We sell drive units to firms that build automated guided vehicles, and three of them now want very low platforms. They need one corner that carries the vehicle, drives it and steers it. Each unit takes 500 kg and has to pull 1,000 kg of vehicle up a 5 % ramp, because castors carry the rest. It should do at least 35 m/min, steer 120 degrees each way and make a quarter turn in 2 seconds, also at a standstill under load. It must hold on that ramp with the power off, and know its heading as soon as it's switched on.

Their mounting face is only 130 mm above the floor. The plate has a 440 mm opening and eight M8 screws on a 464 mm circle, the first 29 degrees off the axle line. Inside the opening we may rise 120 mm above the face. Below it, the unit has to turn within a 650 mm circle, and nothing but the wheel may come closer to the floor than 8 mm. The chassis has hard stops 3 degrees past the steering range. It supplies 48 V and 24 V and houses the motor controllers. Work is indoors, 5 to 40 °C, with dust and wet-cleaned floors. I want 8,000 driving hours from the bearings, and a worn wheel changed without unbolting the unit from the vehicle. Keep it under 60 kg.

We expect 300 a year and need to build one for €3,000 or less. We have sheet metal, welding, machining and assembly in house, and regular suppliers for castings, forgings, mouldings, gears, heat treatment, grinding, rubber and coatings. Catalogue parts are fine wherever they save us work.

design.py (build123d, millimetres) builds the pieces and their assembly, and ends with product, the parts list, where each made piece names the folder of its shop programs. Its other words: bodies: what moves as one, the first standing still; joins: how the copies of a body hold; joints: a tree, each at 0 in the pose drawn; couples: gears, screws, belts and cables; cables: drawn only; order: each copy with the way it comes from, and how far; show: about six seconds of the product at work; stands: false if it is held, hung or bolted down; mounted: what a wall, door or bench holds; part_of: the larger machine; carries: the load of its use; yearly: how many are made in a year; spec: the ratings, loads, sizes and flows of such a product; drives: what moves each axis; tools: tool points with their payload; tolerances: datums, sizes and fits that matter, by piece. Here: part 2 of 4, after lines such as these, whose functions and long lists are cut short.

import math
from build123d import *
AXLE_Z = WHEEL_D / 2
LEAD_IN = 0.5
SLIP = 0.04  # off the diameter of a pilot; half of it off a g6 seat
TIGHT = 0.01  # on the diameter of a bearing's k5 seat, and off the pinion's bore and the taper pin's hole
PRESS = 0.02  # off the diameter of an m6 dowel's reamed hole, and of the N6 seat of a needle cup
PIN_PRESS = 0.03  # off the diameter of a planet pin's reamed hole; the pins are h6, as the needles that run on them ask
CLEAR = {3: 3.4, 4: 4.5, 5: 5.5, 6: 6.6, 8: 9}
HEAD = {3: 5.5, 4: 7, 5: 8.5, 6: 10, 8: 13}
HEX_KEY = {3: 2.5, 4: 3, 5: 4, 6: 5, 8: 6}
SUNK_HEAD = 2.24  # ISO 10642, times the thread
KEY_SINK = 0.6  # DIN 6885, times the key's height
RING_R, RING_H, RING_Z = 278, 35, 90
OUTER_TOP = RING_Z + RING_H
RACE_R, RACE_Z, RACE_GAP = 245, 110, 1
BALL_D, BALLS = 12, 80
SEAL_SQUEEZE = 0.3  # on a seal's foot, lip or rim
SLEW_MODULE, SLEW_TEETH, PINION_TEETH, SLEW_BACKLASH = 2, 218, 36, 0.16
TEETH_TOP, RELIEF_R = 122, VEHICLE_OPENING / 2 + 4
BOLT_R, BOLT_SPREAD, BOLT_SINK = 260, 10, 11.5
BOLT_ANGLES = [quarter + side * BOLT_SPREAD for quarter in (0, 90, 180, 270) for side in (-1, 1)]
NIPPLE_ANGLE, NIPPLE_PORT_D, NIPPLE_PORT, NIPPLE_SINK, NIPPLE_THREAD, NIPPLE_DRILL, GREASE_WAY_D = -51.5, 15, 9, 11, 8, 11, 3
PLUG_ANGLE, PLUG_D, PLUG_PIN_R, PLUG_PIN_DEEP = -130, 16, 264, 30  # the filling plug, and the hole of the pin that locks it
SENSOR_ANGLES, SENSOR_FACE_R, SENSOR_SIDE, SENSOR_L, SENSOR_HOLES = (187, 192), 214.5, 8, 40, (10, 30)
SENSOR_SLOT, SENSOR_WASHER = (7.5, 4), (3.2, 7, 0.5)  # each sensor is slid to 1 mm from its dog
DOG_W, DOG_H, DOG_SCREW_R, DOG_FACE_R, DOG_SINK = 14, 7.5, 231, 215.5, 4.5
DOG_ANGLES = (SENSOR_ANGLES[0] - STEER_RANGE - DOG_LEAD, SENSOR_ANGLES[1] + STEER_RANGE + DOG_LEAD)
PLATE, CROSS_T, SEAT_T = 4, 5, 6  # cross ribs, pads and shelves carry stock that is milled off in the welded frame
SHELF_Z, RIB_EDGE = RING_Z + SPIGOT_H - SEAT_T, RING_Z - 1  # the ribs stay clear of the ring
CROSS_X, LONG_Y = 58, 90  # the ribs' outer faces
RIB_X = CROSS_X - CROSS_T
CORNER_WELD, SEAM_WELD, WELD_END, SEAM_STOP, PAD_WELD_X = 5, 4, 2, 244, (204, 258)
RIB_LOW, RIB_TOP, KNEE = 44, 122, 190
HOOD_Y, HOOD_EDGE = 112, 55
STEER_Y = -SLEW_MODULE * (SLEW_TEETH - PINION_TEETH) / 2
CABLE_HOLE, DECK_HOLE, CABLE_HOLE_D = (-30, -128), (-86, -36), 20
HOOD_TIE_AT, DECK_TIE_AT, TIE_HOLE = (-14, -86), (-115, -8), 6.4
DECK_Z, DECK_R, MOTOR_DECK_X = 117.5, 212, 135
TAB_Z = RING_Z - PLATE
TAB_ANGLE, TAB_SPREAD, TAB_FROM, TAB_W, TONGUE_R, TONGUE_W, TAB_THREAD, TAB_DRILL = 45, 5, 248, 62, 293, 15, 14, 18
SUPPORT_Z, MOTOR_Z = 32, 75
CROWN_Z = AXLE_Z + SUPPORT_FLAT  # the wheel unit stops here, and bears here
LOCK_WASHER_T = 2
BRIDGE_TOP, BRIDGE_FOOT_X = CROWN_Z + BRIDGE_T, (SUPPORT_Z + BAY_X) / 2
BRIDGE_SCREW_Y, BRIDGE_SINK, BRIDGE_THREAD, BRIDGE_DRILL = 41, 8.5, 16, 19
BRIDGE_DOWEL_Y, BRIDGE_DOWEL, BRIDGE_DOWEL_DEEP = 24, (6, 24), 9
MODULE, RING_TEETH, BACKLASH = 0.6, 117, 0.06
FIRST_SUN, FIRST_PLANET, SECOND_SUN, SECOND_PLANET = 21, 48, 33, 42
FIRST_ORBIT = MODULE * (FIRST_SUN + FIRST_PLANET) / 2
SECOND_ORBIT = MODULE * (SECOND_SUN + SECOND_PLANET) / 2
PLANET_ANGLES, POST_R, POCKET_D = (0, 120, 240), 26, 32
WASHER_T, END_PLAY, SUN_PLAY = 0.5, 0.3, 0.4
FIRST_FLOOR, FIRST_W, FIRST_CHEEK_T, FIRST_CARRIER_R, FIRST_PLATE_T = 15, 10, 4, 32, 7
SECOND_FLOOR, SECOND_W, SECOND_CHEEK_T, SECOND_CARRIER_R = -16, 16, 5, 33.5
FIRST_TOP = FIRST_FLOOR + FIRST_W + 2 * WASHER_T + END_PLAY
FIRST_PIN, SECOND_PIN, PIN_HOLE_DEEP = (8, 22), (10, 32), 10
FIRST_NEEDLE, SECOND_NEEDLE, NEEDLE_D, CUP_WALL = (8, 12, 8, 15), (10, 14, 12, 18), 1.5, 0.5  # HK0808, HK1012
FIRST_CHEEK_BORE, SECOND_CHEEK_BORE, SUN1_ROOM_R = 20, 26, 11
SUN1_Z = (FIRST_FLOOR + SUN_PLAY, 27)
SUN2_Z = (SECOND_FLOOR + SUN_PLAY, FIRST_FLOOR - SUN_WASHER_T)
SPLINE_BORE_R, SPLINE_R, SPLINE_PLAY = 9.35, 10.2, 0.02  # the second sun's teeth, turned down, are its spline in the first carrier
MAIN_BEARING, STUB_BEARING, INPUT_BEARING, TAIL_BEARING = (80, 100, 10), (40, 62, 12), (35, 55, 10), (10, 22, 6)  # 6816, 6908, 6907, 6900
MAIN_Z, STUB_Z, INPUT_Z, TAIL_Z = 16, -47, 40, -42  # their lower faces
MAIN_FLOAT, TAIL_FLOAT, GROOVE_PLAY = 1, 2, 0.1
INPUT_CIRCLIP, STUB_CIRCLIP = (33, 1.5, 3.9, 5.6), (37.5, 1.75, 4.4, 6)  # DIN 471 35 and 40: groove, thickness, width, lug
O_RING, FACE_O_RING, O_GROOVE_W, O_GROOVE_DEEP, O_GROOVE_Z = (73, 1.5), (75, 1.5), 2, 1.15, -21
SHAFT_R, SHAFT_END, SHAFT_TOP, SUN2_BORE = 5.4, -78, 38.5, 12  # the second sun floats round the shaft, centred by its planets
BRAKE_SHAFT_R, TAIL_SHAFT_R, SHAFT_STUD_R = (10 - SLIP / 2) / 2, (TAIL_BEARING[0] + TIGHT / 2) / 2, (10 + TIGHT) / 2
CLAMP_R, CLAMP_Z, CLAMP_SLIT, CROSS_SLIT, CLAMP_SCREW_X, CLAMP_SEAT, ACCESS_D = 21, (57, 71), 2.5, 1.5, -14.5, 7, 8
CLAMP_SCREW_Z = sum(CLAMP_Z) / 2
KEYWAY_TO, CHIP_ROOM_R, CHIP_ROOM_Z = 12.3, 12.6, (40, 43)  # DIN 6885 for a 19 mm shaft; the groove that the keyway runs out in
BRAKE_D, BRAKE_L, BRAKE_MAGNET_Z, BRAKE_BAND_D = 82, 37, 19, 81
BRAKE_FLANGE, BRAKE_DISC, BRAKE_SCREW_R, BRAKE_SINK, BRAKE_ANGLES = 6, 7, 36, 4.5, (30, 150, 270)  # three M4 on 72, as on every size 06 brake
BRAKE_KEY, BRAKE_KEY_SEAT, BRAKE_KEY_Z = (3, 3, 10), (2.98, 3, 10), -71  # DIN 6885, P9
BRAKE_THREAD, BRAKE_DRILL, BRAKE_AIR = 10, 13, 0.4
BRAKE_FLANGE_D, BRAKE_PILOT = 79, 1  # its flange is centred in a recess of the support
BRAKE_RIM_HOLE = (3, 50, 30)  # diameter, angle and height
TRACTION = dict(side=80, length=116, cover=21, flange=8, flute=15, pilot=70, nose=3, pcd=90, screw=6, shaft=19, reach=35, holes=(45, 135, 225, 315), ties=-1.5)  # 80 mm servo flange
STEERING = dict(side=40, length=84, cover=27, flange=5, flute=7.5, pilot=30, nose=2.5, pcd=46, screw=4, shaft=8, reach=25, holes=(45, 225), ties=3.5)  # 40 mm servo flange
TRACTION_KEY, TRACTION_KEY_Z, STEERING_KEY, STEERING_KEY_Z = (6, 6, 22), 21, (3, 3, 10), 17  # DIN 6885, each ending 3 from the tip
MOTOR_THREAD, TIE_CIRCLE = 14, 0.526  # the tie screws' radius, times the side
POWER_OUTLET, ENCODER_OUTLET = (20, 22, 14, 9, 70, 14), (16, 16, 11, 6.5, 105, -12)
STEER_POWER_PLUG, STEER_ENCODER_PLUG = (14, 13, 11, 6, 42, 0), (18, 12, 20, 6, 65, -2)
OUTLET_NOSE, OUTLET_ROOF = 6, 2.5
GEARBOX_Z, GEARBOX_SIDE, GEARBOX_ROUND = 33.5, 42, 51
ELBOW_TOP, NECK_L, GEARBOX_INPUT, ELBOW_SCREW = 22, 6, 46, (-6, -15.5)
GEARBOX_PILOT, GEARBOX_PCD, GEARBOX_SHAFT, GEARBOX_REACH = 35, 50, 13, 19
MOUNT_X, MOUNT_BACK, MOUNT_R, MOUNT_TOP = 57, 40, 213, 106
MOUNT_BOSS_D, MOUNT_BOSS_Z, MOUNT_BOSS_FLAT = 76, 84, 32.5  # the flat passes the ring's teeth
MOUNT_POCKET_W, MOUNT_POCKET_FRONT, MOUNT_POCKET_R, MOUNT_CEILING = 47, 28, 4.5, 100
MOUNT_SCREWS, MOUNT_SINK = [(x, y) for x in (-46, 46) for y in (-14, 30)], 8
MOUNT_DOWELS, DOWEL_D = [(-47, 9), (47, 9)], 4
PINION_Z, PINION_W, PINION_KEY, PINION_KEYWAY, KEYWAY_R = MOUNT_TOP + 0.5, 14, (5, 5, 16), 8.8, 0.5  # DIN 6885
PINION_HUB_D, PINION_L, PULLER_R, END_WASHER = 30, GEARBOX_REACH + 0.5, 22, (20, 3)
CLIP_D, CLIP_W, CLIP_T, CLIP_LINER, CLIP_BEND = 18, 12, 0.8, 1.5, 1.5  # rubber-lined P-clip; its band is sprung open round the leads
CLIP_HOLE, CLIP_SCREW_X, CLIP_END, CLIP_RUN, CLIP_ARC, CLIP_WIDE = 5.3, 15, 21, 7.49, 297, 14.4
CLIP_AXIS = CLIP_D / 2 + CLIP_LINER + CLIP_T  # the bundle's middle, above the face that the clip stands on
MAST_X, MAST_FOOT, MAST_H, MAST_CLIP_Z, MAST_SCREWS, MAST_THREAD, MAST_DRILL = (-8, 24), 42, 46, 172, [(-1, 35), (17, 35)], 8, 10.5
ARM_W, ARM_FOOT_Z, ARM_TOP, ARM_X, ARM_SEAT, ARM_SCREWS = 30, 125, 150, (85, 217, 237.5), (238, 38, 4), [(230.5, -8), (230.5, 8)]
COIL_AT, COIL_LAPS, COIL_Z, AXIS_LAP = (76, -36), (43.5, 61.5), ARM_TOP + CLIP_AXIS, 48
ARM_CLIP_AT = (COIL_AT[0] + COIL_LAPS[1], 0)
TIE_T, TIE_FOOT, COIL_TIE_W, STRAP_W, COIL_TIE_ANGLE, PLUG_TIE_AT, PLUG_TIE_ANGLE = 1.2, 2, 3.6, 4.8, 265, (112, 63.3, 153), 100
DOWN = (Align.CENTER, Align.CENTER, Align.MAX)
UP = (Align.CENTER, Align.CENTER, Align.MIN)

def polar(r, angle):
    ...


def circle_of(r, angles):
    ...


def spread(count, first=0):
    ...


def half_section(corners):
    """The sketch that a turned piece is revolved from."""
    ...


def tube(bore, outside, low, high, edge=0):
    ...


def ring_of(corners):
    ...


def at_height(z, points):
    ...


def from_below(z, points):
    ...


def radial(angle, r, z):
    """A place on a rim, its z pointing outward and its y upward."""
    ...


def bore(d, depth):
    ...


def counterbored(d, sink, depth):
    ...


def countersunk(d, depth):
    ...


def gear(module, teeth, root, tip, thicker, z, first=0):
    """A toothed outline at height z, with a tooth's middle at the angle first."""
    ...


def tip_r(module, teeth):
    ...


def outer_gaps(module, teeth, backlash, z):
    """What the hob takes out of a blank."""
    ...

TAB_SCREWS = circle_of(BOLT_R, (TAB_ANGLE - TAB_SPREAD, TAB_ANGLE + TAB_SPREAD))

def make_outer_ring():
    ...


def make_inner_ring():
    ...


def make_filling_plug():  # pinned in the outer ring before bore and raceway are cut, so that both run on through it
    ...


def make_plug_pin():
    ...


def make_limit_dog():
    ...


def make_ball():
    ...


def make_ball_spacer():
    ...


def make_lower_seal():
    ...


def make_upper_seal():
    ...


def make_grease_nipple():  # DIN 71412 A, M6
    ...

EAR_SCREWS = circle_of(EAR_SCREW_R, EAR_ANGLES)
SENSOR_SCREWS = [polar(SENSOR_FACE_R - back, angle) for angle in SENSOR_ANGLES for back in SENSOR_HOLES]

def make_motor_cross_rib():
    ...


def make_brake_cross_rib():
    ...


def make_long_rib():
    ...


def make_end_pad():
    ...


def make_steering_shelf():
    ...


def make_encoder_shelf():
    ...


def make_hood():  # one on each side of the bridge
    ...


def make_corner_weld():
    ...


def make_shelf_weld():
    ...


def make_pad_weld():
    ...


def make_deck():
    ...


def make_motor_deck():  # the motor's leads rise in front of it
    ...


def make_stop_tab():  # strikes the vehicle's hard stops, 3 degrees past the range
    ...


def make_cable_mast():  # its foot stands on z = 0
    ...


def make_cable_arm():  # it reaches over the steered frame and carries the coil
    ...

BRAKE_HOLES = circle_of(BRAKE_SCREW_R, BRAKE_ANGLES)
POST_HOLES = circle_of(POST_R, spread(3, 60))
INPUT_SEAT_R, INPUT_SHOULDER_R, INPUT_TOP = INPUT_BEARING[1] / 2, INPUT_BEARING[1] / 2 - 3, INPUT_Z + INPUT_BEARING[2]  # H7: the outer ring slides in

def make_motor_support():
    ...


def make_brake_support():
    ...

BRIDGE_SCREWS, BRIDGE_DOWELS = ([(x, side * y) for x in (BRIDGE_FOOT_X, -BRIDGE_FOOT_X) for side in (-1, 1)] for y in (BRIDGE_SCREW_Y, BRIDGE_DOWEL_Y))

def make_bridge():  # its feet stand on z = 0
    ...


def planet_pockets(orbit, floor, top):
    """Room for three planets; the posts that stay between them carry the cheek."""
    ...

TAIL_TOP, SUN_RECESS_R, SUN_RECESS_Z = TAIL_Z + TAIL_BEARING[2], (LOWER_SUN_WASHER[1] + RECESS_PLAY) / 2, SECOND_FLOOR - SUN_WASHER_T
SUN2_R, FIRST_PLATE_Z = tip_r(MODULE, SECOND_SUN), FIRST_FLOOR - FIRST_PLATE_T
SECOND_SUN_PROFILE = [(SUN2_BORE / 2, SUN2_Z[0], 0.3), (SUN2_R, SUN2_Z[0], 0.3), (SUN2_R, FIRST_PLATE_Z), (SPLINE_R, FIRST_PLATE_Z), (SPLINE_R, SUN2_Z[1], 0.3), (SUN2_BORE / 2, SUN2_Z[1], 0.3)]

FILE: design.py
FIRST_CARRIER_PROFILE = [(SPLINE_BORE_R, FIRST_PLATE_Z, 0.3), (FIRST_CARRIER_R, FIRST_PLATE_Z, LEAD_IN), (FIRST_CARRIER_R, FIRST_TOP, 0.3), (SUN1_ROOM_R, FIRST_TOP), (SUN1_ROOM_R, FIRST_FLOOR), (SPLINE_BORE_R, FIRST_FLOOR)]
SPLINE = (MODULE, SECOND_SUN, SPLINE_BORE_R - 0.1, SPLINE_R - PRESS / 2, SPLINE_PLAY - BACKLASH)


def make_second_sun():  # hollow, for the brake's shaft
    with BuildPart() as sun:
        revolve(half_section(SECOND_SUN_PROFILE), Axis.Z)
        extrude(outer_gaps(MODULE, SECOND_SUN, BACKLASH, SUN2_Z[0]), SUN2_Z[1] - SUN2_Z[0], dir=(0, 0, 1), mode=Mode.SUBTRACT)
    return sun.part


def make_first_carrier():
    with BuildPart() as carrier:
        revolve(half_section(FIRST_CARRIER_PROFILE), Axis.Z)
        planet_pockets(FIRST_ORBIT, FIRST_FLOOR, FIRST_TOP)
        with at_height(FIRST_FLOOR, circle_of(FIRST_ORBIT, PLANET_ANGLES)):
            bore(FIRST_PIN[0] - PIN_PRESS, FIRST_PLATE_T)
        extrude(gear(*SPLINE, FIRST_PLATE_Z), FIRST_PLATE_T, dir=(0, 0, 1), mode=Mode.SUBTRACT)
    return carrier.part


def cheek(r, middle, thick, orbit, pin):
    with BuildPart() as plate:
        with BuildSketch():
            Circle(r)
            Circle(middle / 2, mode=Mode.SUBTRACT)
        extrude(amount=thick)
        with at_height(thick, circle_of(orbit, PLANET_ANGLES)):
            bore(pin - PIN_PRESS, thick)
        with at_height(thick, POST_HOLES):
            countersunk(4, thick)
    return plate.part


def make_first_cheek():
    return cheek(FIRST_CARRIER_R, FIRST_CHEEK_BORE, FIRST_CHEEK_T, FIRST_ORBIT, FIRST_PIN[0])


def make_second_cheek():
    return cheek(SECOND_CARRIER_R, SECOND_CHEEK_BORE, SECOND_CHEEK_T, SECOND_ORBIT, SECOND_PIN[0])


FIRST_PLANET_PROFILE = tube(FIRST_NEEDLE[1] - PRESS, 2 * tip_r(MODULE, FIRST_PLANET), 0, FIRST_W, 0.3)
SECOND_PLANET_PROFILE = tube(SECOND_NEEDLE[1] - PRESS, 2 * tip_r(MODULE, SECOND_PLANET), 0, SECOND_W, 0.3)


def planet(profile, module, teeth, width):
    with BuildPart() as wheel:
        revolve(half_section(profile), Axis.Z)
        extrude(outer_gaps(module, teeth, BACKLASH, 0), width, dir=(0, 0, 1), mode=Mode.SUBTRACT)
    return wheel.part


def make_first_planet():
    return planet(FIRST_PLANET_PROFILE, MODULE, FIRST_PLANET, FIRST_W)


def make_second_planet():
    return planet(SECOND_PLANET_PROFILE, MODULE, SECOND_PLANET, SECOND_W)


SUN1_R = tip_r(MODULE, FIRST_SUN)
TAIL_SEAT_Z = TAIL_Z - 1
INPUT_SHAFT_PROFILE = [(0, SHAFT_END), (BRAKE_SHAFT_R, SHAFT_END, 0.8), (BRAKE_SHAFT_R, TAIL_SEAT_Z), (TAIL_SHAFT_R, TAIL_SEAT_Z), (TAIL_SHAFT_R, TAIL_TOP), (SHAFT_R, TAIL_TOP), (SHAFT_R, SUN1_Z[0]),
                       (SUN1_R, SUN1_Z[0]), (SUN1_R, SUN1_Z[1]), (SHAFT_STUD_R, SUN1_Z[1]), (SHAFT_STUD_R, SHAFT_TOP, LEAD_IN), (0, SHAFT_TOP)]
COUPLING_Z, COUPLING_BOSS_R, COUPLING_FLOOR, COUPLING_SHOULDER = 34, 9, MOTOR_Z - TRACTION["reach"] - 1, (20, INPUT_TOP + 2)
COUPLING_BORE_R, MOTOR_SHAFT_R = (10 - PRESS) / 2, TRACTION["shaft"] / 2  # the first is 0.03 tight on the input shaft, and carries the motor's torque
INPUT_R, CIRCLIP_Z = (INPUT_BEARING[0] + TIGHT) / 2, INPUT_Z - INPUT_CIRCLIP[1] - GROOVE_PLAY
COUPLING_PROFILE = [(COUPLING_BORE_R, SUN1_Z[1], 0.3), (COUPLING_BOSS_R, SUN1_Z[1], LEAD_IN), (COUPLING_BOSS_R, COUPLING_Z), (INPUT_R, COUPLING_Z, LEAD_IN), (INPUT_R, CIRCLIP_Z), (INPUT_CIRCLIP[0] / 2, CIRCLIP_Z),
                    (INPUT_CIRCLIP[0] / 2, INPUT_Z), (INPUT_R, INPUT_Z), (INPUT_R, INPUT_TOP), (COUPLING_SHOULDER[0], INPUT_TOP), COUPLING_SHOULDER, (CLAMP_R, COUPLING_SHOULDER[1]), (CLAMP_R, CLAMP_Z[1], LEAD_IN),
                    (MOTOR_SHAFT_R, CLAMP_Z[1], LEAD_IN), (MOTOR_SHAFT_R, COUPLING_FLOOR), (COUPLING_BORE_R, COUPLING_FLOOR)]


def key_seat(key, shaft_r, z):
    """The sketch of a DIN 6885 key's seat on the +x side of a shaft, and of the key itself."""
    with BuildSketch(Plane((shaft_r - KEY_SINK * key[1], 0, z), x_dir=(0, 0, 1), z_dir=(1, 0, 0))) as seat:
        SlotOverall(key[2], key[0])
    return seat.sketch


def make_input_shaft():  # first sun and brake shaft in one
    with BuildPart() as shaft:
        revolve(half_section(INPUT_SHAFT_PROFILE), Axis.Z)
        extrude(outer_gaps(MODULE, FIRST_SUN, BACKLASH, SUN1_Z[0]), SUN1_Z[1] - SUN1_Z[0], dir=(0, 0, 1), mode=Mode.SUBTRACT)
        extrude(key_seat(BRAKE_KEY_SEAT, BRAKE_SHAFT_R, BRAKE_KEY_Z), SHAFT_R, mode=Mode.SUBTRACT)
    return shaft.part


def make_motor_coupling():  # a one-piece clamp hub: the slit lies opposite the keyway, and the cross slit frees the upper jaw
    with BuildPart() as coupling:
        revolve(half_section(COUPLING_PROFILE), Axis.Z)
        revolve(half_section(tube(MOTOR_SHAFT_R, 2 * CHIP_ROOM_R, *CHIP_ROOM_Z)), Axis.Z, mode=Mode.SUBTRACT)
        with Locations((0, 0, CHIP_ROOM_Z[1])):
            Box(KEYWAY_TO, TRACTION_KEY[0], CLAMP_Z[1], align=(Align.MIN, Align.CENTER, Align.MIN), mode=Mode.SUBTRACT)
        with Locations((0, -CLAMP_SLIT / 2, CLAMP_Z[0])):
            Box(2 * CLAMP_R, 2 * CLAMP_R, CROSS_SLIT, align=(Align.CENTER, Align.MIN, Align.MAX), mode=Mode.SUBTRACT)
        with BuildSketch(Plane((0, 0, CLAMP_Z[1]), x_dir=(0, 0, 1), z_dir=(-1, 0, 0))):
            SlotOverall(2 * (CLAMP_Z[1] - CLAMP_Z[0] + CROSS_SLIT), CLAMP_SLIT)
        extrude(amount=CLAMP_R, mode=Mode.SUBTRACT)
        with Locations(Location((CLAMP_SCREW_X, CLAMP_R, CLAMP_SCREW_Z), (-90, 0, 0))):
            bore(HEAD[5] + 0.5, CLAMP_R - CLAMP_SEAT)
            bore(CLEAR[5], CLAMP_R)
            bore(5, 2 * CLAMP_R)
    return coupling.part


# ==== Steering pinion and the gearbox's mount: z is up, on the pinion's axis ====

GEARBOX_HOLES = circle_of(GEARBOX_PCD / 2, spread(4, 45))


def mount_outline(z):
    with BuildSketch(Plane.XY.offset(z)) as outline:
        with Locations((0, -STEER_Y)):
            Circle(MOUNT_R)
        with Locations((0, MOUNT_BACK)):
            Rectangle(2 * MOUNT_X, 2 * MOUNT_BACK, align=(Align.CENTER, Align.MAX), mode=Mode.INTERSECT)
    return outline.sketch


def mount_pocket(z):
    with BuildSketch(Plane.XY.offset(z)) as pocket:
        with Locations((0, -MOUNT_POCKET_FRONT)):
            RectangleRounded(MOUNT_POCKET_W, 2 * MOUNT_BACK, MOUNT_POCKET_R, align=(Align.CENTER, Align.MIN))
    return pocket.sketch


def mount_boss(z):
    with BuildSketch(Plane.XY.offset(z)) as boss:
        Circle(MOUNT_BOSS_D / 2)
        with Locations((0, -MOUNT_BOSS_FLAT)):
            Rectangle(MOUNT_BOSS_D, MOUNT_BOSS_D, align=(Align.CENTER, Align.MAX), mode=Mode.SUBTRACT)
    return boss.sketch


def make_gearbox_mount():
    with BuildPart() as mount:
        extrude(mount_outline(RING_Z), MOUNT_TOP - RING_Z, dir=(0, 0, 1))
        extrude(mount_boss(MOUNT_BOSS_Z), RING_Z - MOUNT_BOSS_Z, dir=(0, 0, 1))
        extrude(mount_pocket(MOUNT_BOSS_Z), MOUNT_CEILING - MOUNT_BOSS_Z, dir=(0, 0, 1), mode=Mode.SUBTRACT)
        with Locations((0, 0, MOUNT_TOP)):
            bore(GEARBOX_PILOT, MOUNT_TOP - MOUNT_CEILING)
        with Locations((0, 0, MOUNT_CEILING)):
            Cone(GEARBOX_PILOT / 2 + LEAD_IN, GEARBOX_PILOT / 2, LEAD_IN, align=UP, mode=Mode.SUBTRACT)
        with at_height(MOUNT_TOP, GEARBOX_HOLES):
            countersunk(4, MOUNT_TOP - MOUNT_CEILING)
        with at_height(MOUNT_TOP, MOUNT_SCREWS):
            counterbored(4, MOUNT_SINK, MOUNT_TOP - RING_Z)
        with at_height(MOUNT_TOP, MOUNT_DOWELS):
            bore(DOWEL_D - PRESS, MOUNT_TOP - RING_Z)
    return mount.part


PINION_R, PINION_BORE_R, PULLER_HOLES = tip_r(SLEW_MODULE, PINION_TEETH), (GEARBOX_SHAFT - TIGHT) / 2, circle_of(PULLER_R, (90, 270))
PINION_PROFILE = [(PINION_BORE_R, 0, LEAD_IN), (PINION_R, 0, LEAD_IN), (PINION_R, PINION_W, LEAD_IN), (PINION_HUB_D / 2, PINION_W, 1), (PINION_HUB_D / 2, PINION_L, LEAD_IN), (PINION_BORE_R, PINION_L, LEAD_IN)]


def make_pinion():  # keyed, and put on warm with a light grip; two threads draw it off
    with BuildPart() as pinion:
        revolve(half_section(PINION_PROFILE), Axis.Z)
        extrude(outer_gaps(SLEW_MODULE, PINION_TEETH, SLEW_BACKLASH, 0), PINION_W, dir=(0, 0, 1), mode=Mode.SUBTRACT)
        with BuildSketch():
            RectangleRounded(PINION_KEYWAY, PINION_KEY[0], KEYWAY_R, align=(Align.MIN, Align.CENTER))
        extrude(amount=PINION_L, mode=Mode.SUBTRACT)
        with at_height(PINION_W, PULLER_HOLES):
            bore(5, PINION_W)
    return pinion.part


# ==== Bought: servo motors. The flange is z = 0, the shaft points to +z ====


def motor_section(m, z, fluted):
    side, flute = m["side"], m["flute"]
    with BuildSketch(Plane.XY.offset(z)) as section:
        Rectangle(side, side)
        Circle(0.66 * side, mode=Mode.INTERSECT)
        if fluted:
            with Locations(*circle_of(side * math.sqrt(0.5), m["holes"])):  # room for the flange screws
                RectangleRounded(2 * flute, 2 * flute, flute / 4, mode=Mode.SUBTRACT)
            Circle(0.485 * side)
    return section.sketch


def pinwheel(m, hand):
    """Where the four tie screws lie in the edges of the case."""
    return circle_of(TIE_CIRCLE * m["side"], spread(4, hand * 30))


def tie_rows(m):
    """Seats of the tie screws' heads, each with its hand and the way its head looks."""
    return [(-0.05 * m["side"] - 1, -1, 1), (m["cover"] - m["length"] + m["ties"], -1, -1)] + [(5 - m["length"], 1, -1)] * (m is TRACTION)


def tie_head(m):
    return (5.5, 4) if m is TRACTION else (3.2, 2.5)


def tie_notches(m):
    """They open outward only, so that the flange's face stays whole for an O-ring."""
    d, high = tie_head(m)
    for z, hand, way in tie_rows(m):
        with BuildSketch(Plane.XY.offset(z)) as notches:
            with Locations(*pinwheel(m, hand)):
                Rectangle(d + 2.4, d + 2.4)
            Circle(TIE_CIRCLE * m["side"] - d / 2 - 0.05, mode=Mode.SUBTRACT)
        extrude(notches.sketch, high + 1, dir=(0, 0, way), mode=Mode.SUBTRACT)


def motor_inside(m):
    """Stator diameter and bore, its two ends, and the bearings' size."""
    return 0.88 * m["side"], 0.5 * m["side"], -0.2 * m["side"], m["cover"] - m["length"] + 0.15 * m["side"], (m["shaft"] + 1, 0.5 * m["side"] - 1, 0.1 * m["side"])


def motor_housing(m):
    stator, _, front, back, bearing = motor_inside(m)
    end = m["cover"] - m["length"]
    with BuildPart() as housing:
        extrude(motor_section(m, 0, False), -m["flange"])
        extrude(motor_section(m, end, True), -end - m["flange"])
        Cylinder(m["pilot"] / 2 - SLIP / 2, m["nose"], align=UP)
        with at_height(0, circle_of(m["pcd"] / 2, m["holes"])):
            bore(CLEAR[m["screw"]], m["flange"])
        revolve(half_section([(0, m["nose"]), (bearing[0] / 2 + 1, m["nose"]), (bearing[0] / 2 + 1, front + bearing[2]), (bearing[1] / 2, front + bearing[2]), (bearing[1] / 2, front), (stator / 2, front), (stator / 2, back),
                              (bearing[1] / 2, back), (bearing[1] / 2, back - bearing[2]), (bearing[0] / 2 + 1, back - bearing[2]), (bearing[0] / 2 + 1, end), (0, end)]), Axis.Z, mode=Mode.SUBTRACT)
        tie_notches(m)
    return housing.part


def motor_cover(m):
    with BuildPart() as cover:
        extrude(motor_section(m, -m["length"], True), m["cover"] - 0.4)
        with Locations((0, 0, m["cover"] - m["length"])):
            Cylinder(0.48 * m["side"], 1, align=DOWN)  # leaves the seam
            bore(0.75 * m["side"], m["cover"] - 2.5)
        tie_notches(m)
    return cover.part


def motor_stator(m):
    outside, inside, front, back, _ = motor_inside(m)
    head = 0.1 * m["side"]
    return ring_of([(inside / 2 + 2, front - 1), (outside / 2 - 2, front - 1), (outside / 2 - 2, front - head), (outside / 2, front - head), (outside / 2, back + head), (outside / 2 - 2, back + head), (outside / 2 - 2, back + 1),
                    (inside / 2 + 2, back + 1), (inside / 2 + 2, back + head), (inside / 2, back + head), (inside / 2, front - head), (inside / 2 + 2, front - head)])


def motor_rotor(m, key, key_z):
    _, gap, front, back, bearing = motor_inside(m)
    shaft, journal, head, end = (m["shaft"] - TIGHT) / 2, bearing[0] / 2 - SLIP / 2, 0.1 * m["side"], m["cover"] - m["length"]
    with BuildPart() as rotor:
        revolve(half_section([(0, m["reach"]), (shaft, m["reach"], LEAD_IN), (shaft, m["nose"]), (journal, m["nose"]), (journal, front - 0.05), (journal + 2, front - 0.05), (journal + 2, front - head), (gap / 2 - 0.5, front - head),
                              (gap / 2 - 0.5, back + head), (journal + 2, back + head), (journal + 2, back + 0.05), (journal, back + 0.05), (journal, end - 5), (0.22 * m["side"], end - 5), (0.22 * m["side"], end - 6), (0, end - 6)]), Axis.Z)  # ends in the code wheel
        extrude(key_seat(key, m["shaft"] / 2, key_z), key[1])
    return rotor.part


def motor_bearing(m):
    inside, outside, width = motor_inside(m)[4]
    return ring_of(tube(inside, outside, 0, width, 0.3))


def motor_encoder(m):
    with BuildPart() as board:
        with Locations((0, 0, m["cover"] - m["length"] - 8)):
            Cylinder(0.375 * m["side"], 1.6, align=DOWN)
            with Locations((0.16 * m["side"], 0, 0)):
                Box(5, 6, 1.4, align=UP)  # the reading head
    return board.part


def tie_screw(m):
    d, high = tie_head(m)
    with BuildPart() as screw:
        Cylinder(d / 2, high, align=UP)
        with BuildSketch(Plane.XY.offset(high)):
            RegularPolygon(0.23 * d, 6, major_radius=False)
        extrude(amount=-high / 2, mode=Mode.SUBTRACT)
    return screw.part


def lead_outlet(width, length, high, cable, *place):
    """An elbow on a motor's side: it stands on z = 0, and its cable leaves along +x."""
    with BuildPart() as outlet:
        Box(length, width, high, align=UP)
        fillet(outlet.edges().group_by(Axis.Z)[-1], 1.5)
        with Locations(Location((length / 2, 0, high - cable / 2 - OUTLET_ROOF), (0, 90, 0))):
            Cylinder(cable / 2 + 1.5, OUTLET_NOSE, align=UP)
    return outlet.part


def make_traction_housing():
    return motor_housing(TRACTION)


def make_traction_cover():
    return motor_cover(TRACTION)


def make_traction_stator():
    return motor_stator(TRACTION)


def make_traction_rotor():
    return motor_rotor(TRACTION, TRACTION_KEY, TRACTION_KEY_Z)


def make_traction_bearing():
    return motor_bearing(TRACTION)


def make_traction_encoder():
    return motor_encoder(TRACTION)


def make_traction_tie_screw():
    return tie_screw(TRACTION)


def make_traction_power_outlet():
    return lead_outlet(*POWER_OUTLET)


def make_traction_encoder_outlet():
    return lead_outlet(*ENCODER_OUTLET)


def make_steering_housing():
    return motor_housing(STEERING)


def make_steering_cover():
    return motor_cover(STEERING)


def make_steering_stator():
    return motor_stator(STEERING)


def make_steering_rotor():
    return motor_rotor(STEERING, STEERING_KEY, STEERING_KEY_Z)


def make_steering_bearing():
    return motor_bearing(STEERING)


def make_steering_encoder():
    return motor_encoder(STEERING)


def make_steering_tie_screw():
    return tie_screw(STEERING)


def make_steering_power_plug():
    return lead_outlet(*STEER_POWER_PLUG)


def make_steering_encoder_plug():
    return lead_outlet(*STEER_ENCODER_PLUG)


# ==== Bought: right-angle planetary gearbox. Its axes cross at the origin; the motor lies along -x ====

HALF = GEARBOX_SIDE / 2
FLANGE_UP = MOUNT_CEILING - GEARBOX_Z
SHAFT_UP = PINION_Z - GEARBOX_Z


def gearbox_section(plane):
    with BuildSketch(plane) as section:
        Rectangle(GEARBOX_SIDE, GEARBOX_SIDE)
        Circle(GEARBOX_ROUND / 2, mode=Mode.INTERSECT)
    return section.sketch


def make_gearbox_elbow():
    slope = Plane((HALF / 2, 0, -HALF / 2), x_dir=(0, 1, 0), z_dir=(1, 0, -1))
    with BuildPart() as elbow:
        with BuildSketch(Plane.XZ):
            Polygon((-HALF, -HALF), (0, -HALF), (HALF, 0), (HALF, ELBOW_TOP), (-HALF, ELBOW_TOP), align=None)
        extrude(amount=HALF, both=True)
        for plane in (Plane.XY, Plane((0, 0, 0), x_dir=(0, 0, -1), z_dir=(1, 0, 0))):  # turned corners along both axes
            with BuildSketch(plane):
                Rectangle(GEARBOX_SIDE, 2 * GEARBOX_SIDE, align=(Align.MIN, Align.CENTER))
                Circle(GEARBOX_ROUND / 2, mode=Mode.SUBTRACT)
            extrude(amount=GEARBOX_SIDE, both=True, mode=Mode.SUBTRACT)
        with BuildSketch(Plane(slope.origin, x_dir=(0, 1, 0), z_dir=(1, 0, 1))):  # the bevels beside the slope
            with Locations((-HALF, 0), (HALF, 0)):
                RegularPolygon(7.5, 4)
        extrude(amount=GEARBOX_SIDE, both=True, mode=Mode.SUBTRACT)
        with Locations(Location((HALF, 0, ELBOW_SCREW[1]), (0, 90, 0))):  # screw pockets
            bore(8.5, HALF - ELBOW_SCREW[0])
        with from_below(-HALF, [(13.5, -16.5), (13.5, 16.5)]):
            bore(5.5, HALF + 6)
        with Locations(*[Location((-7, y, z), (a, 0, 0)) for y, z, a in ((-HALF, -HALF, 135), (HALF, -HALF, -135))]):
            bore(5, 10)
        with Locations((0, 0, ELBOW_TOP)):
            bore(20, ELBOW_TOP + 8)
        with Locations(Location((-HALF, 0, 0), (0, -90, 0))):
            bore(16, HALF)
    return elbow.part


def make_gearbox_barrel():
    with BuildPart() as barrel:
        extrude(gearbox_section(Plane.XY.offset(ELBOW_TOP)), FLANGE_UP - ELBOW_TOP - 8)
        with at_height(FLANGE_UP, circle_of(GEARBOX_ROUND / 2, spread(4, 45))):
            bore(9, FLANGE_UP)
        with BuildSketch(Plane.XY.offset(FLANGE_UP)):
            RectangleRounded(GEARBOX_SIDE, GEARBOX_SIDE, 2)
        extrude(amount=-8)
        with Locations((0, 0, FLANGE_UP)):
            Cylinder(GEARBOX_PILOT / 2 - SLIP / 2, 4, align=UP)
        with at_height(FLANGE_UP, GEARBOX_HOLES):
            bore(4, 8)
        revolve(half_section([(0, ELBOW_TOP), (5, ELBOW_TOP), (5, 26), (16, 26), (16, 50), (8, 50), (8, FLANGE_UP + 4), (0, FLANGE_UP + 4)]), Axis.Z, mode=Mode.SUBTRACT)
    return barrel.part


def make_gearbox_neck():
    with BuildPart() as neck:
        with BuildSketch(Plane.YZ.offset(-HALF)):
            RectangleRounded(GEARBOX_SIDE - 0.5, GEARBOX_SIDE - 0.5, 11)
            Circle(6, mode=Mode.SUBTRACT)
            with Locations((-HALF - 1, -13)):
                Rectangle(10, 7)  # lug of the clamp band
        extrude(amount=-NECK_L)
    return neck.part


def make_gearbox_band_screw():
    with BuildPart() as screw:
        Cylinder(3.5, 4, align=UP)
        with BuildSketch(Plane.XY.offset(4)):
            RegularPolygon(1.5, 6, major_radius=False)
        extrude(amount=-2.5, mode=Mode.SUBTRACT)
    return screw.part


GEARBOX_MOTOR_HOLES = circle_of(STEERING["pcd"] / 2, STEERING["holes"])


def make_gearbox_flange():
    with BuildPart() as flange:
        with BuildSketch(Plane.YZ.offset(-HALF - NECK_L)):
            RectangleRounded(GEARBOX_SIDE, GEARBOX_SIDE, 5)
        extrude(amount=HALF + NECK_L - GEARBOX_INPUT)
        with Locations(Location((-GEARBOX_INPUT, 0, 0), (0, -90, 0))):
            bore(STEERING["pilot"], 3)
            bore(20, GEARBOX_INPUT - HALF - NECK_L)
        with Locations(*[Location((-GEARBOX_INPUT, y, z), (0, -90, 0)) for y, z in GEARBOX_MOTOR_HOLES]):
            bore(4, 10)
    return flange.part


def make_gearbox_input():  # coupling and bevel pinion, teeth left off
    with BuildPart() as shaft:
        revolve(half_section([(0, -3.5), (3.2, -3.5), (7.2, -7.5), (5.98, -8.7), (5.98, -15), (7.98, -15), (7.98, 0.05 - HALF), (5.98, 0.05 - HALF), (5.98, -HALF - NECK_L - 0.05), (8.5, -HALF - NECK_L - 0.05), (8.5, 4 - GEARBOX_INPUT), (4, 4 - GEARBOX_INPUT), (4, -20), (0, -20)]), Axis.Z)
        with Locations((0, 0, -GEARBOX_INPUT)):
            Box(5.4, STEERING_KEY[0], 23, align=(Align.MIN, Align.CENTER, Align.MIN), mode=Mode.SUBTRACT)
    return shaft.part


def make_gearbox_output():  # bevel wheel, planetary stages and output shaft, teeth left off
    top, shaft = SHAFT_UP + GEARBOX_REACH, GEARBOX_SHAFT / 2
    with BuildPart() as output:
        revolve(half_section([(0, 4.2), (3.2, 4.2), (7.5, 8.5), (4.98, 11), (4.98, 26.05), (15.5, 26.05), (15.5, 49.95), (7.98, 49.95), (7.98, SHAFT_UP), (shaft, SHAFT_UP), (shaft, top, LEAD_IN), (0, top)]), Axis.Z)
        extrude(key_seat(PINION_KEY, GEARBOX_SHAFT / 2, SHAFT_UP + GEARBOX_REACH / 2), PINION_KEY[1])
        with Locations((0, 0, top)):
            bore(4, 13)
    return output.part


# ==== Bought: spring-applied brake. Its mounting face is z = 0 ====

BRAKE_OWN_HOLES = [(x, -y) for x, y in BRAKE_HOLES]
BRAKE_COIL = tube(34, 58, BRAKE_MAGNET_Z, BRAKE_L - 5)


def make_brake_body():
    with BuildPart() as body:
        revolve(half_section(tube(20, BRAKE_D, BRAKE_MAGNET_Z, BRAKE_L, LEAD_IN)), Axis.Z)
        revolve(half_section(BRAKE_COIL), Axis.Z, mode=Mode.SUBTRACT)
        revolve(half_section(tube(25, BRAKE_FLANGE_D - SLIP, -BRAKE_PILOT, BRAKE_FLANGE, 0.3)), Axis.Z)
        with Locations(radial(BRAKE_RIM_HOLE[1], BRAKE_D / 2, BRAKE_RIM_HOLE[2])):
            bore(BRAKE_RIM_HOLE[0], 4)
        with at_height(BRAKE_FLANGE, BRAKE_OWN_HOLES):
            Cylinder(3.2, BRAKE_MAGNET_Z - BRAKE_FLANGE, align=UP)
        with at_height(BRAKE_L, BRAKE_OWN_HOLES):
            counterbored(4, BRAKE_SINK, BRAKE_L + BRAKE_PILOT)
    return body.part


def make_brake_coil():
    return ring_of(BRAKE_COIL)


def make_brake_armature():
    with BuildPart() as plate:
        revolve(half_section(tube(20, BRAKE_BAND_D - 5, BRAKE_FLANGE + BRAKE_DISC + BRAKE_AIR, BRAKE_MAGNET_Z)), Axis.Z)
        with at_height(BRAKE_MAGNET_Z, BRAKE_OWN_HOLES):
            bore(6.5, BRAKE_MAGNET_Z)
    return plate.part

def make_brake_dust_band():
    return ring_of(tube(BRAKE_FLANGE_D, BRAKE_BAND_D, 0.5, BRAKE_MAGNET_Z))


def make_brake_disc():
    low, high = BRAKE_FLANGE + BRAKE_AIR / 2, BRAKE_FLANGE + BRAKE_DISC + BRAKE_AIR / 2
    with BuildPart() as disc:
        revolve(half_section([(5, low), (30.5, low), (30.5, high), (9, high), (9, low + 14), (5, low + 14)]), Axis.Z)
        Box(6.4, BRAKE_KEY[0], BRAKE_L, align=(Align.MIN, Align.CENTER, Align.MIN), mode=Mode.SUBTRACT)
    return disc.part


# ==== Bought: bearings, seals and small parts ====


def ball_circle(size):
    """Pitch radius and ball diameter of a deep groove bearing."""
    return (size[0] + size[1]) / 4, (size[1] - size[0]) / 4


def bearing_ring(size, outer):
    pitch, ball = ball_circle(size)
    inside, outside = (2 * pitch + 0.6 * ball, size[1]) if outer else (size[0], 2 * pitch - 0.6 * ball)
    with BuildPart() as ring:
        revolve(half_section(tube(inside, outside, 0, size[2], 0.04 * size[2])), Axis.Z)
        with Locations((0, 0, size[2] / 2)):
            Torus(pitch, ball / 2 + 0.02, mode=Mode.SUBTRACT)
    return ring.part


def bearing_balls(size):
    pitch, ball = ball_circle(size)
    with BuildPart() as balls:
        revolve(half_section(tube(2 * pitch - 0.35 * ball, 2 * pitch + 0.35 * ball, size[2] / 2 - 0.2 * ball, size[2] / 2 + 0.6 * ball)), Axis.Z)  # the cage
        with Locations((0, 0, size[2] / 2)):
            with PolarLocations(pitch, int(3.4 * pitch / ball)):
                Sphere(ball / 2, rotation=(0, 90, 0))
    return balls.part


def needle_cup(size):
    inside, outside, width, _ = size
    with BuildPart() as cup:
        Cylinder(outside / 2, width)
        fillet(cup.edges().filter_by(GeomType.CIRCLE), 0.8 * CUP_WALL)
        Cylinder(outside / 2 - CUP_WALL, width - 2 * CUP_WALL, mode=Mode.SUBTRACT)
        Cylinder(inside / 2 + 0.2 * NEEDLE_D, width, mode=Mode.SUBTRACT)
    return cup.part


def needles(size):
    inside, _, width, count = size
    middle, room = (inside + NEEDLE_D) / 2, width - 2 * CUP_WALL
    with BuildPart() as cage:
        Cylinder(middle + 0.25 * NEEDLE_D, room - 0.2)
        Cylinder(middle - 0.2 * NEEDLE_D, room, mode=Mode.SUBTRACT)
        with PolarLocations(middle, count):
            Cylinder(NEEDLE_D / 2 - 0.01, room - 0.4 * NEEDLE_D - 0.6)
    return cage.part


def shaft_seal(size):
    """The air side is z = 0."""
    r, rim, w = size[0] / 2, (size[1] + SEAL_SQUEEZE) / 2, size[2]
    return ring_of([(r + 0.22 * w, 0), (rim, 0, 0.4), (rim, w, 0.4), (rim - 1.5, w), (rim - 1.5, 0.28 * w), (r + 0.32 * w, 0.28 * w), (r + 0.36 * w, 0.9 * w), (r + 0.2 * w, 0.93 * w), (r - SEAL_SQUEEZE / 2, 0.72 * w), (r + 0.2 * w, 0.28 * w)])


def snap_ring(groove, thick, wide):
    with BuildPart() as ring:
        revolve(half_section(tube(groove - 2 * wide, groove, 0, thick)), Axis.Z, 350)
    return ring.part


def circlip(groove, thick, wide, lug):
    r = groove / 2
    with BuildPart() as clip:
        with BuildSketch():
            with Locations((0, 0.2 * wide)):
                Circle(r + 0.8 * wide)
            Rectangle(15, groove, align=(Align.CENTER, Align.MAX))
            Circle(r + lug, mode=Mode.INTERSECT)
            Circle(r, mode=Mode.SUBTRACT)
            Rectangle(5, groove, align=(Align.CENTER, Align.MAX), mode=Mode.SUBTRACT)
            with Locations((-5, -r - 2.4), (5, -r - 2.4)):
                Circle(1.25, mode=Mode.SUBTRACT)
        extrude(amount=thick)
    return clip.part


def make_end_washer():
    with BuildPart() as washer:
        Cylinder(END_WASHER[0] / 2, END_WASHER[1], align=UP)
        with Locations((0, 0, END_WASHER[1])):
            countersunk(4, END_WASHER[1])
    return washer.part


def make_hole_plug():
    return ring_of([(0, -3), (3, -3), (3, -7), (ACCESS_D / 2 + SEAL_SQUEEZE, -7, 0.4), (ACCESS_D / 2 + SEAL_SQUEEZE, 0), (5, 0), (5, 1, 0.4), (0, 1)])


def grommet(panel):
    inside, groove, lip = 6.8, CABLE_HOLE_D / 2, CABLE_HOLE_D / 2 + 1.2
    return ring_of([(inside, -2, 0.6), (lip, -2, 0.6), (lip, 0), (groove, 0), (groove, panel), (lip, panel), (lip, panel + 2, 0.6), (inside, panel + 2, 0.6)])


def make_brake_key():  # DIN 6885 A
    with BuildPart() as key:
        with BuildSketch():
            SlotOverall(BRAKE_KEY[2], BRAKE_KEY[0])
        extrude(amount=BRAKE_KEY[1])
        chamfer(key.faces().sort_by(Axis.Z)[0].edges() + key.faces().sort_by(Axis.Z)[-1].edges(), 0.2)
    return key.part


def make_limit_sensor():  # its face is x = 0
    with BuildPart() as sensor:
        Box(SENSOR_L, SENSOR_SIDE, SENSOR_SIDE, align=(Align.MAX, Align.CENTER, Align.MIN))
        with at_height(SENSOR_SIDE, [(-back, 0) for back in SENSOR_HOLES]):
            bore(3, SENSOR_SIDE)
    return sensor.part


def cable_tie(corners, r, width, head):
    """A tie drawn round a bundle that runs along z: it keeps r from the corners, and its head stands at one of them."""
    with BuildPart() as tie:
        with BuildSketch():
            Polygon(*corners, align=None)
            offset(amount=r + TIE_T)
            with Locations(Location(corners[head[0]], head[1])):
                Rectangle(r + TIE_T + width, 1.5 * width, align=(Align.MIN, Align.CENTER))
            with BuildSketch(mode=Mode.SUBTRACT):
                Polygon(*corners, align=None)
                offset(amount=r)
        extrude(amount=width / 2, both=True)
    return tie.part


def make_motor_strap():
    """It holds the traction motor's two leads down on its top."""
    r = 1
    half, flat = TRACTION["side"] / 2 - r, TRACTION["side"] / 2 - TRACTION["flute"]
    corners = [tuple(Vector(half, side * flat).rotate(Axis.Z, a))[:2] for a in spread(4, 180) for side in (-1, 1)]
    over = [(y + side * cable / 4, half + cable) for _, _, _, cable, _, y in (POWER_OUTLET, ENCODER_OUTLET) for side in (1, -1)]
    return cable_tie(corners[:7] + over[:2] + over[3:] + corners[7:], r, STRAP_W, (9, 100))


def make_coil_tie():
    inner, outer = COIL_LAPS
    return cable_tie([(inner, 0), (outer, 0), (outer, 0.2), (inner, 0.2)], CLIP_D / 2, COIL_TIE_W, (3, 170))


def make_plug_tie():
    return cable_tie([(-2.3, 1.2), (2.3, 1.2), (14, 15), (-2.3, 8.8)], 4.6, COIL_TIE_W, (2, 50))


def push_tie(d):
    """It ties two leads to a sheet: its foot stands on y = 0, and its two barbed prongs snap through."""
    stem, barb, under, tip, r = TIE_HOLE / 2 - 0.15, TIE_HOLE / 2 + 0.45, -PLATE - 0.1, -PLATE - 4, d / 2
    with BuildPart() as foot:
        revolve(half_section([(0, 1.5), (4.5, 1.5), (4.5, 0), (stem, 0), (stem, under), (barb, under), (stem - 0.6, tip), (0, tip)]), Axis.Z)
        Box(2 * stem - 2.4, 2 * TIE_HOLE, -tip, align=DOWN, mode=Mode.SUBTRACT)
        Box(2 * TIE_HOLE, STRAP_W, -3 * tip, mode=Mode.INTERSECT)
    with BuildPart() as tie:
        add(cable_tie([(-r, TIE_FOOT + r), (r, TIE_FOOT + r), (r, TIE_FOOT + r + 0.2), (-r, TIE_FOOT + r + 0.2)], r, STRAP_W, (3, 150)))
        add(foot.part, rotation=(-90, 0, 0))
    return tie.part


def make_clip_band():  # the lower leg lies on z = 0, and the bundle runs along y
    r, bend, upper = CLIP_AXIS - CLIP_T / 2, CLIP_BEND + CLIP_T / 2, 1.5 * CLIP_T + 0.2
    fall = math.degrees(math.asin((CLIP_AXIS - upper - bend) / (r + bend)))
    knee = polar(r + bend, fall)[0]
    with BuildPart() as band:
        with BuildLine(Plane.XZ) as path:
            Line((CLIP_END, CLIP_T / 2), (0, CLIP_T / 2))
            CenterArc((0, CLIP_AXIS), r, -90, -270 - fall)
            CenterArc((knee, upper + bend), bend, 180 - fall, 90 + fall)
            Line((knee, upper), (CLIP_END, upper))
        with BuildSketch(Plane((CLIP_END, 0, CLIP_T / 2), x_dir=(0, 1, 0), z_dir=(-1, 0, 0))):
            Rectangle(CLIP_W, CLIP_T)
        sweep(path=path.line)
        with Locations((CLIP_SCREW_X, 0, CLIP_AXIS)):
            bore(CLIP_HOLE, CLIP_AXIS)
        fillet(band.edges().filter_by(Axis.Z).group_by(Axis.X)[-1], 0.4 * CLIP_W)
    return band.part


def make_clip_liner():
    with BuildPart() as liner:
        with BuildSketch(Plane.YZ) as channel:  # it grips the band's edges
            with Locations((0, (CLIP_T + CLIP_LINER - 0.8) / 2)):
                Rectangle(CLIP_WIDE, CLIP_T + CLIP_LINER + 0.8)
            with Locations((0, CLIP_T / 2)):
                Rectangle(CLIP_W + 0.1, CLIP_T + 0.1, mode=Mode.SUBTRACT)
            with Locations((0, -0.5)):
                Rectangle(CLIP_W - 4, 1.2, mode=Mode.SUBTRACT)
        extrude(amount=CLIP_RUN)
        revolve(channel.sketch, Axis((0, 0, CLIP_AXIS), (0, 1, 0)), CLIP_ARC)
        split(bisect_by=Plane.XY)
    return liner.part


def d_sub(rows):
    """A D-sub plug in its hood, with two jack screws: the cable enters at the origin, and the pins look along +x."""
    with BuildPart() as plug:
        with BuildSketch():
            Polygon((0, -6), (10, -6), (20, -16), (38, -16), (38, 16), (20, 16), (10, 6), (0, 6), align=None)
        extrude(amount=7.5, both=True)
        chamfer(plug.faces().sort_by(Axis.Z)[0].edges() + plug.faces().sort_by(Axis.Z)[-1].edges(), 1)
        with BuildSketch(Plane.YZ.offset(38)) as shell:
            Trapezoid(18, 8.4, 80)
            fillet(shell.vertices(), 2)
            offset(amount=-0.6, mode=Mode.SUBTRACT)
            for k, pins in enumerate(rows):
                with Locations((0, 2 * (k - (len(rows) - 1) / 2))):
                    with GridLocations(2.5, 0, pins, 1):
                        Circle(0.5)
        extrude(amount=6)
        for side in (-1, 1):
            with Locations(Location((38, side * 12.5, 0), (0, 90, 0))):
                Cylinder(1.4, 5, align=UP)
                Cylinder(2.5, 26, align=DOWN)
    return plug.part


def make_encoder_plug():  # 15 pins in three rows
    return d_sub((5, 5, 5))


def make_angle_plug():  # 9 pins in two rows
    return d_sub((5, 4))


def round_plug(d, length, pins):
    """A moulded cable plug with its coupling nut and key: the cable enters at the origin, and the pins look along +z."""
    r = d / 2
    with BuildPart() as plug:
        revolve(half_section([(0, 0), (0.7 * r, 0), (0.9 * r, 0.35 * length), (0.9 * r, 0.6 * length), (r, 0.6 * length, 0.3), (r, 0.8 * length, 0.3), (0.8 * r, 0.8 * length), (0.8 * r, length, 0.3),
                              (0.6 * r, length), (0.6 * r, 0.8 * length), (0, 0.8 * length)]), Axis.Z)
        with at_height(0.8 * length, circle_of(0.32 * r, spread(pins))):
            Cylinder(0.5, 0.16 * length, align=UP)
        with Locations((-0.6 * r, 0, 0.8 * length)):
            Box(0.2 * r, 0.2 * r, 0.18 * length, align=UP)
    return plug.part


def make_power_plug():  # M12, T-coded
    return round_plug(15, 42, 4)


def make_limit_plug():  # M12, A-coded, with an entry for both sensors' leads
    return round_plug(15, 46, 5)


def make_signal_plug():  # M8, the brake's alone
    return round_plug(10, 32, 3)


def make_ferrule():
    return ring_of([(0, 0), (2.4, 0), (2.4, 7, 0.6), (1.5, 7), (1.5, 16), (0, 16)])


def cap_screw(d, length):
    with BuildPart() as screw:
        revolve(half_section([(0, -length), (d / 2, -length, 0.1 * d), (d / 2, 0), (HEAD[d] / 2, 0), (HEAD[d] / 2, d, 0.1 * d), (0, d)]), Axis.Z)
        with BuildSketch(Plane.XY.offset(d)):
            RegularPolygon(HEX_KEY[d] / 2, 6, major_radius=False)
        extrude(amount=-0.55 * d, mode=Mode.SUBTRACT)
    return screw.part


def sunk_screw(d, length):
    with BuildPart() as screw:
        revolve(half_section([(0, -length), (d / 2, -length, 0.1 * d), (d / 2, (1 - SUNK_HEAD) * d / 2), (SUNK_HEAD * d / 2, 0), (0, 0)]), Axis.Z)
        with BuildSketch():
            RegularPolygon(HEX_KEY[d - 1] / 2, 6, major_radius=False)
        extrude(amount=-0.44 * d, mode=Mode.SUBTRACT)
    return screw.part


def make_ring_nut():  # ISO 4032 M8
    with BuildPart() as nut:
        with BuildSketch():
            RegularPolygon(6.5, 6, major_radius=False)
        extrude(amount=6.8)
        revolve(half_section([(4, 0), (6.4, 0), (7.6, 0.8), (7.6, 6), (6.4, 6.8), (4, 6.8)]), Axis.Z, mode=Mode.INTERSECT)
    return nut.part


def make_lock_washer():  # DIN 7980, pressed flat
    with BuildPart() as washer:
        revolve(half_section(tube(8.1, 12.7, 0, LOCK_WASHER_T)), Axis.Z, 352)
    return washer.part


def dowel(d, length):
    return ring_of([(0, 0), (d / 2, 0, 0.06 * d), (d / 2, length, 0.06 * d), (0, length)])


def o_ring(inside, cord):
    with BuildPart() as ring:
        Torus((inside + cord) / 2, cord / 2)
    return ring.part


# ==== Places ====

AXLE = Location(Plane((0, 0, AXLE_Z), x_dir=(0, 1, 0), z_dir=(1, 0, 0)))
FLIP = Rot(180, 0, 0)
TRACTION_AT = AXLE * Pos(0, 0, MOTOR_Z) * FLIP
BRAKE_AT = AXLE * Pos(0, 0, -CROSS_X) * FLIP
GEARBOX_AT = Pos(0, STEER_Y, GEARBOX_Z)
ALONG_X = Location(Plane((0, 0, 0), x_dir=(0, 1, 0), z_dir=(1, 0, 0)))
STEERING_AT = GEARBOX_AT * Pos(-GEARBOX_INPUT, 0, 0) * ALONG_X
BALL_ANGLES, SPACER_ANGLES = spread(BALLS), spread(BALLS, 180 / BALLS)
SPACER_R = RACE_R * math.cos(math.pi / BALLS)
MOTOR_TOP = AXLE_Z + TRACTION["side"] / 2
SENSOR_Z = DECK_Z + PLATE
CLIP_PLACES = [Pos(0, CLIP_AXIS, MAST_CLIP_Z) * Rot(90, 0, 0), Pos(*ARM_CLIP_AT, ARM_TOP)]
QUARTERS = [(1, -1), (1, 1), (-1, 1), (-1, -1)]
POWER_OUTLET_AT, ENCODER_OUTLET_AT = (Pos(MOTOR_Z + behind, y, MOTOR_TOP) * Rot(0, 0, 180) for *_, behind, y in (POWER_OUTLET, ENCODER_OUTLET))
STEER_POWER_AT, STEER_ENCODER_AT = (Pos(-GEARBOX_INPUT - behind, STEER_Y + STEERING["side"] / 2, GEARBOX_Z + z) * Rot(-90, 0, 0) for *_, behind, z in (STEER_POWER_PLUG, STEER_ENCODER_PLUG))


def pointing(at, heading, climb=0):
    return Pos(*at) * Rot(0, 0, heading) * Rot(0, 90 - climb, 0)


def on_axle(z, points=((0, 0),), flip=False):
    return [AXLE * Pos(x, y, z) * Rot(180 * flip, 0, 0) for x, y in points]


def planet_places(orbit, z, teeth=None):
    """A planet is turned by half a tooth, so that it meshes."""
    return [AXLE * Pos(*polar(orbit, a), z) * Rot(0, 0, 180 / teeth if teeth else 0) for a in PLANET_ANGLES]


def in_corner(at, first, second):
    """A weld's place: its legs lie along these two directions."""
    return Location(Plane(at, x_dir=first, z_dir=Vector(first).cross(Vector(second))))


def tie_places(m):
    return [Pos(x, y, z) * Rot(0 if way > 0 else 180, 0, 0) for z, hand, way in tie_rows(m) for x, y in pinwheel(m, hand)]


def motor_bearing_places(m):
    _, _, front, back, bearing = motor_inside(m)
    return [Pos(0, 0, front), Pos(0, 0, back - bearing[2])]


if __name__ == "__main__":
    ball, spacer, nut, dog, sensor = make_ball(), make_ball_spacer(), make_ring_nut(), make_limit_dog(), make_limit_sensor()
    long_rib, end_pad, first_planet, second_planet = make_long_rib(), make_end_pad(), make_first_planet(), make_second_planet()
    first_needle_places = planet_places(FIRST_ORBIT, FIRST_FLOOR + WASHER_T + FIRST_W / 2)
    second_needle_places = planet_places(SECOND_ORBIT, SECOND_FLOOR + WASHER_T + SECOND_W / 2)
    first_cup, first_needles, second_cup, second_needles = needle_cup(FIRST_NEEDLE), needles(FIRST_NEEDLE), needle_cup(SECOND_NEEDLE), needles(SECOND_NEEDLE)
    small_washer, large_washer = ring_of(tube(8.06, 14, 0, WASHER_T)), ring_of(tube(10.06, 16, 0, WASHER_T))
    face_o_ring, lock_washer, sensor_washer = o_ring(*FACE_O_RING), make_lock_washer(), ring_of(tube(*SENSOR_WASHER[:2], 0, SENSOR_WASHER[2]))
    first_pin, second_pin, mount_dowel, bridge_dowel = dowel(*FIRST_PIN), dowel(*SECOND_PIN), dowel(DOWEL_D, 16), dowel(*BRIDGE_DOWEL)
    hood, corner_weld, shelf_weld, pad_weld = make_hood(), make_corner_weld(), make_shelf_weld(), make_pad_weld()
    traction_bearing, steering_bearing, traction_tie, steering_tie = make_traction_bearing(), make_steering_bearing(), make_traction_tie_screw(), make_steering_tie_screw()
    clip_band, clip_liner, ferrule = make_clip_band(), make_clip_liner(), make_ferrule()
    m8x35, m8x30, m8x25, m8x16, m6x20, m5x25, m5x10, m5x6 = (cap_screw(*size) for size in ((8, 35), (8, 30), (8, 25), (8, 16), (6, 20), (5, 25), (5, 10), (5, 6)))
    m4x40, m4x16, m4x12, m4x10, m3x10, sunk_m4x12 = cap_screw(4, 40), cap_screw(4, 16), cap_screw(4, 12), cap_screw(4, 10), cap_screw(3, 10), sunk_screw(4, 12)

    assembly = Compound(children=[
        Location() * make_inner_ring(),  # Inner ring-1
        Location() * make_upper_seal(),  # Upper seal-1
        *[Rot(0, 0, a) * Pos(DOG_SCREW_R, 0, TEETH_TOP) * dog for a in DOG_ANGLES],  # Limit dog
        *[Pos(*polar(DOG_SCREW_R, a), TEETH_TOP + DOG_H - DOG_SINK) * m4x10 for a in DOG_ANGLES],  # Dog screw
        Location() * make_cable_arm(),  # Cable arm-1
        *[Pos(x, y, ARM_FOOT_Z + PLATE) * sunk_m4x12 for x, y in ARM_SCREWS],  # Arm screw
        Location() * make_outer_ring(),  # Outer ring-1
        Location() * make_lower_seal(),  # Lower seal-1
        *[Pos(*polar(RACE_R, a), RACE_Z) * ball for a in BALL_ANGLES],  # Ball
        *[Rot(0, 0, a) * Pos(SPACER_R, 0, RACE_Z) * Rot(90, 0, 0) * spacer for a in SPACER_ANGLES],  # Ball spacer
        Rot(0, 0, PLUG_ANGLE) * make_filling_plug(),  # Filling plug-1
        Pos(*polar(PLUG_PIN_R, PLUG_ANGLE), OUTER_TOP) * make_plug_pin(),  # Plug pin-1
        radial(NIPPLE_ANGLE, RING_R - NIPPLE_SINK, RACE_Z) * make_grease_nipple(),  # Grease nipple-1
        *[Pos(*polar(BOLT_R, a), OUTER_TOP - BOLT_SINK) * m8x35 for a in BOLT_ANGLES],  # Ring bolt
        *[Pos(*polar(BOLT_R, a), SHELF_Z) * Rot(180, 0, 90 * (k // 2) + 90) * nut for k, a in enumerate(BOLT_ANGLES)],  # Ring nut
        Rot(0, 0, TAB_ANGLE) * Pos(0, 0, TAB_Z) * make_stop_tab(),  # Stop tab-1
        *[place * lock_washer for place in on_axle(CROSS_X, EAR_SCREWS) + on_axle(-CROSS_X, EAR_SCREWS, True) + [Pos(x, y, TAB_Z) * FLIP for x, y in TAB_SCREWS]],  # Lock washer
        *[Pos(x, y, TAB_Z - LOCK_WASHER_T) * FLIP * m8x16 for x, y in TAB_SCREWS],  # Tab screw
        Pos(RIB_X, 0, 0) * ALONG_X * make_motor_cross_rib(),  # Motor cross rib-1
        Pos(-CROSS_X, 0, 0) * ALONG_X * make_brake_cross_rib(),  # Brake cross rib-1
        *[Rot(0, 0, a) * Pos(0, y, 0) * Rot(90, 0, 0) * long_rib for a in (0, 180) for y in (PLATE - LONG_Y, LONG_Y)],  # Long rib
        *[Rot(0, 0, a) * Pos(0, 0, SHELF_Z) * end_pad for a in (0, 180)],  # End pad
        Pos(0, 0, SHELF_Z) * make_steering_shelf(),  # Steering shelf-1
        Pos(0, 0, SHELF_Z) * make_encoder_shelf(),  # Encoder shelf-1
        *[Rot(0, 0, a) * hood for a in (0, 180)],  # Hood
        Pos(0, 0, DECK_Z) * make_deck(),  # Deck-1
        Pos(0, 0, DECK_Z) * make_motor_deck(),  # Motor deck-1
        *[in_corner((x * CROSS_X, y * LONG_Y, (RIB_LOW + RIB_TOP) / 2), (x, 0, 0), (0, y, 0)) * corner_weld for x, y in QUARTERS],  # Corner weld
        *[in_corner((x * RIB_X, y * (HOOD_Y + SEAM_STOP) / 2, SHELF_Z), (-x, 0, 0), (0, 0, -1)) * shelf_weld for x, y in QUARTERS],  # Shelf weld
        *[in_corner((x * sum(PAD_WELD_X) / 2, y * (LONG_Y - PLATE), SHELF_Z), (0, -y, 0), (0, 0, -1)) * pad_weld for x, y in QUARTERS],  # Pad weld
        *[Rot(0, 0, a) * Pos(SENSOR_FACE_R, 0, SENSOR_Z) * sensor for a in SENSOR_ANGLES],  # Limit sensor
        *[Pos(x, y, DECK_Z) * FLIP * sensor_washer for x, y in SENSOR_SCREWS],  # Sensor washer
        *[Pos(x, y, DECK_Z - SENSOR_WASHER[2]) * FLIP * m3x10 for x, y in SENSOR_SCREWS],  # Sensor screw
        Pos(*DECK_HOLE, DECK_Z) * grommet(PLATE),  # Grommet-1
        Pos(*CABLE_HOLE, SHELF_Z) * grommet(SEAT_T),  # Shelf grommet-1
        AXLE * make_motor_support(),  # Motor support-1
        AXLE * make_brake_support(),  # Brake support-1
        *[place * m8x30 for place in on_axle(CROSS_X + LOCK_WASHER_T, EAR_SCREWS) + on_axle(-CROSS_X - LOCK_WASHER_T, EAR_SCREWS, True)],  # Support screw
        Pos(0, 0, CROWN_Z) * make_bridge(),  # Bridge-1
        *[Pos(x, y, BRIDGE_TOP - BRIDGE_SINK) * m8x25 for x, y in BRIDGE_SCREWS],  # Bridge screw
        *[Pos(x, y, CROWN_Z - BRIDGE_DOWEL_DEEP + 1) * bridge_dowel for x, y in BRIDGE_DOWELS],  # Bridge dowel
        Pos(0, 0, BRIDGE_TOP) * make_cable_mast(),  # Cable mast-1
        *[Pos(x, y, BRIDGE_TOP + PLATE) * m5x10 for x, y in MAST_SCREWS],  # Mast screw
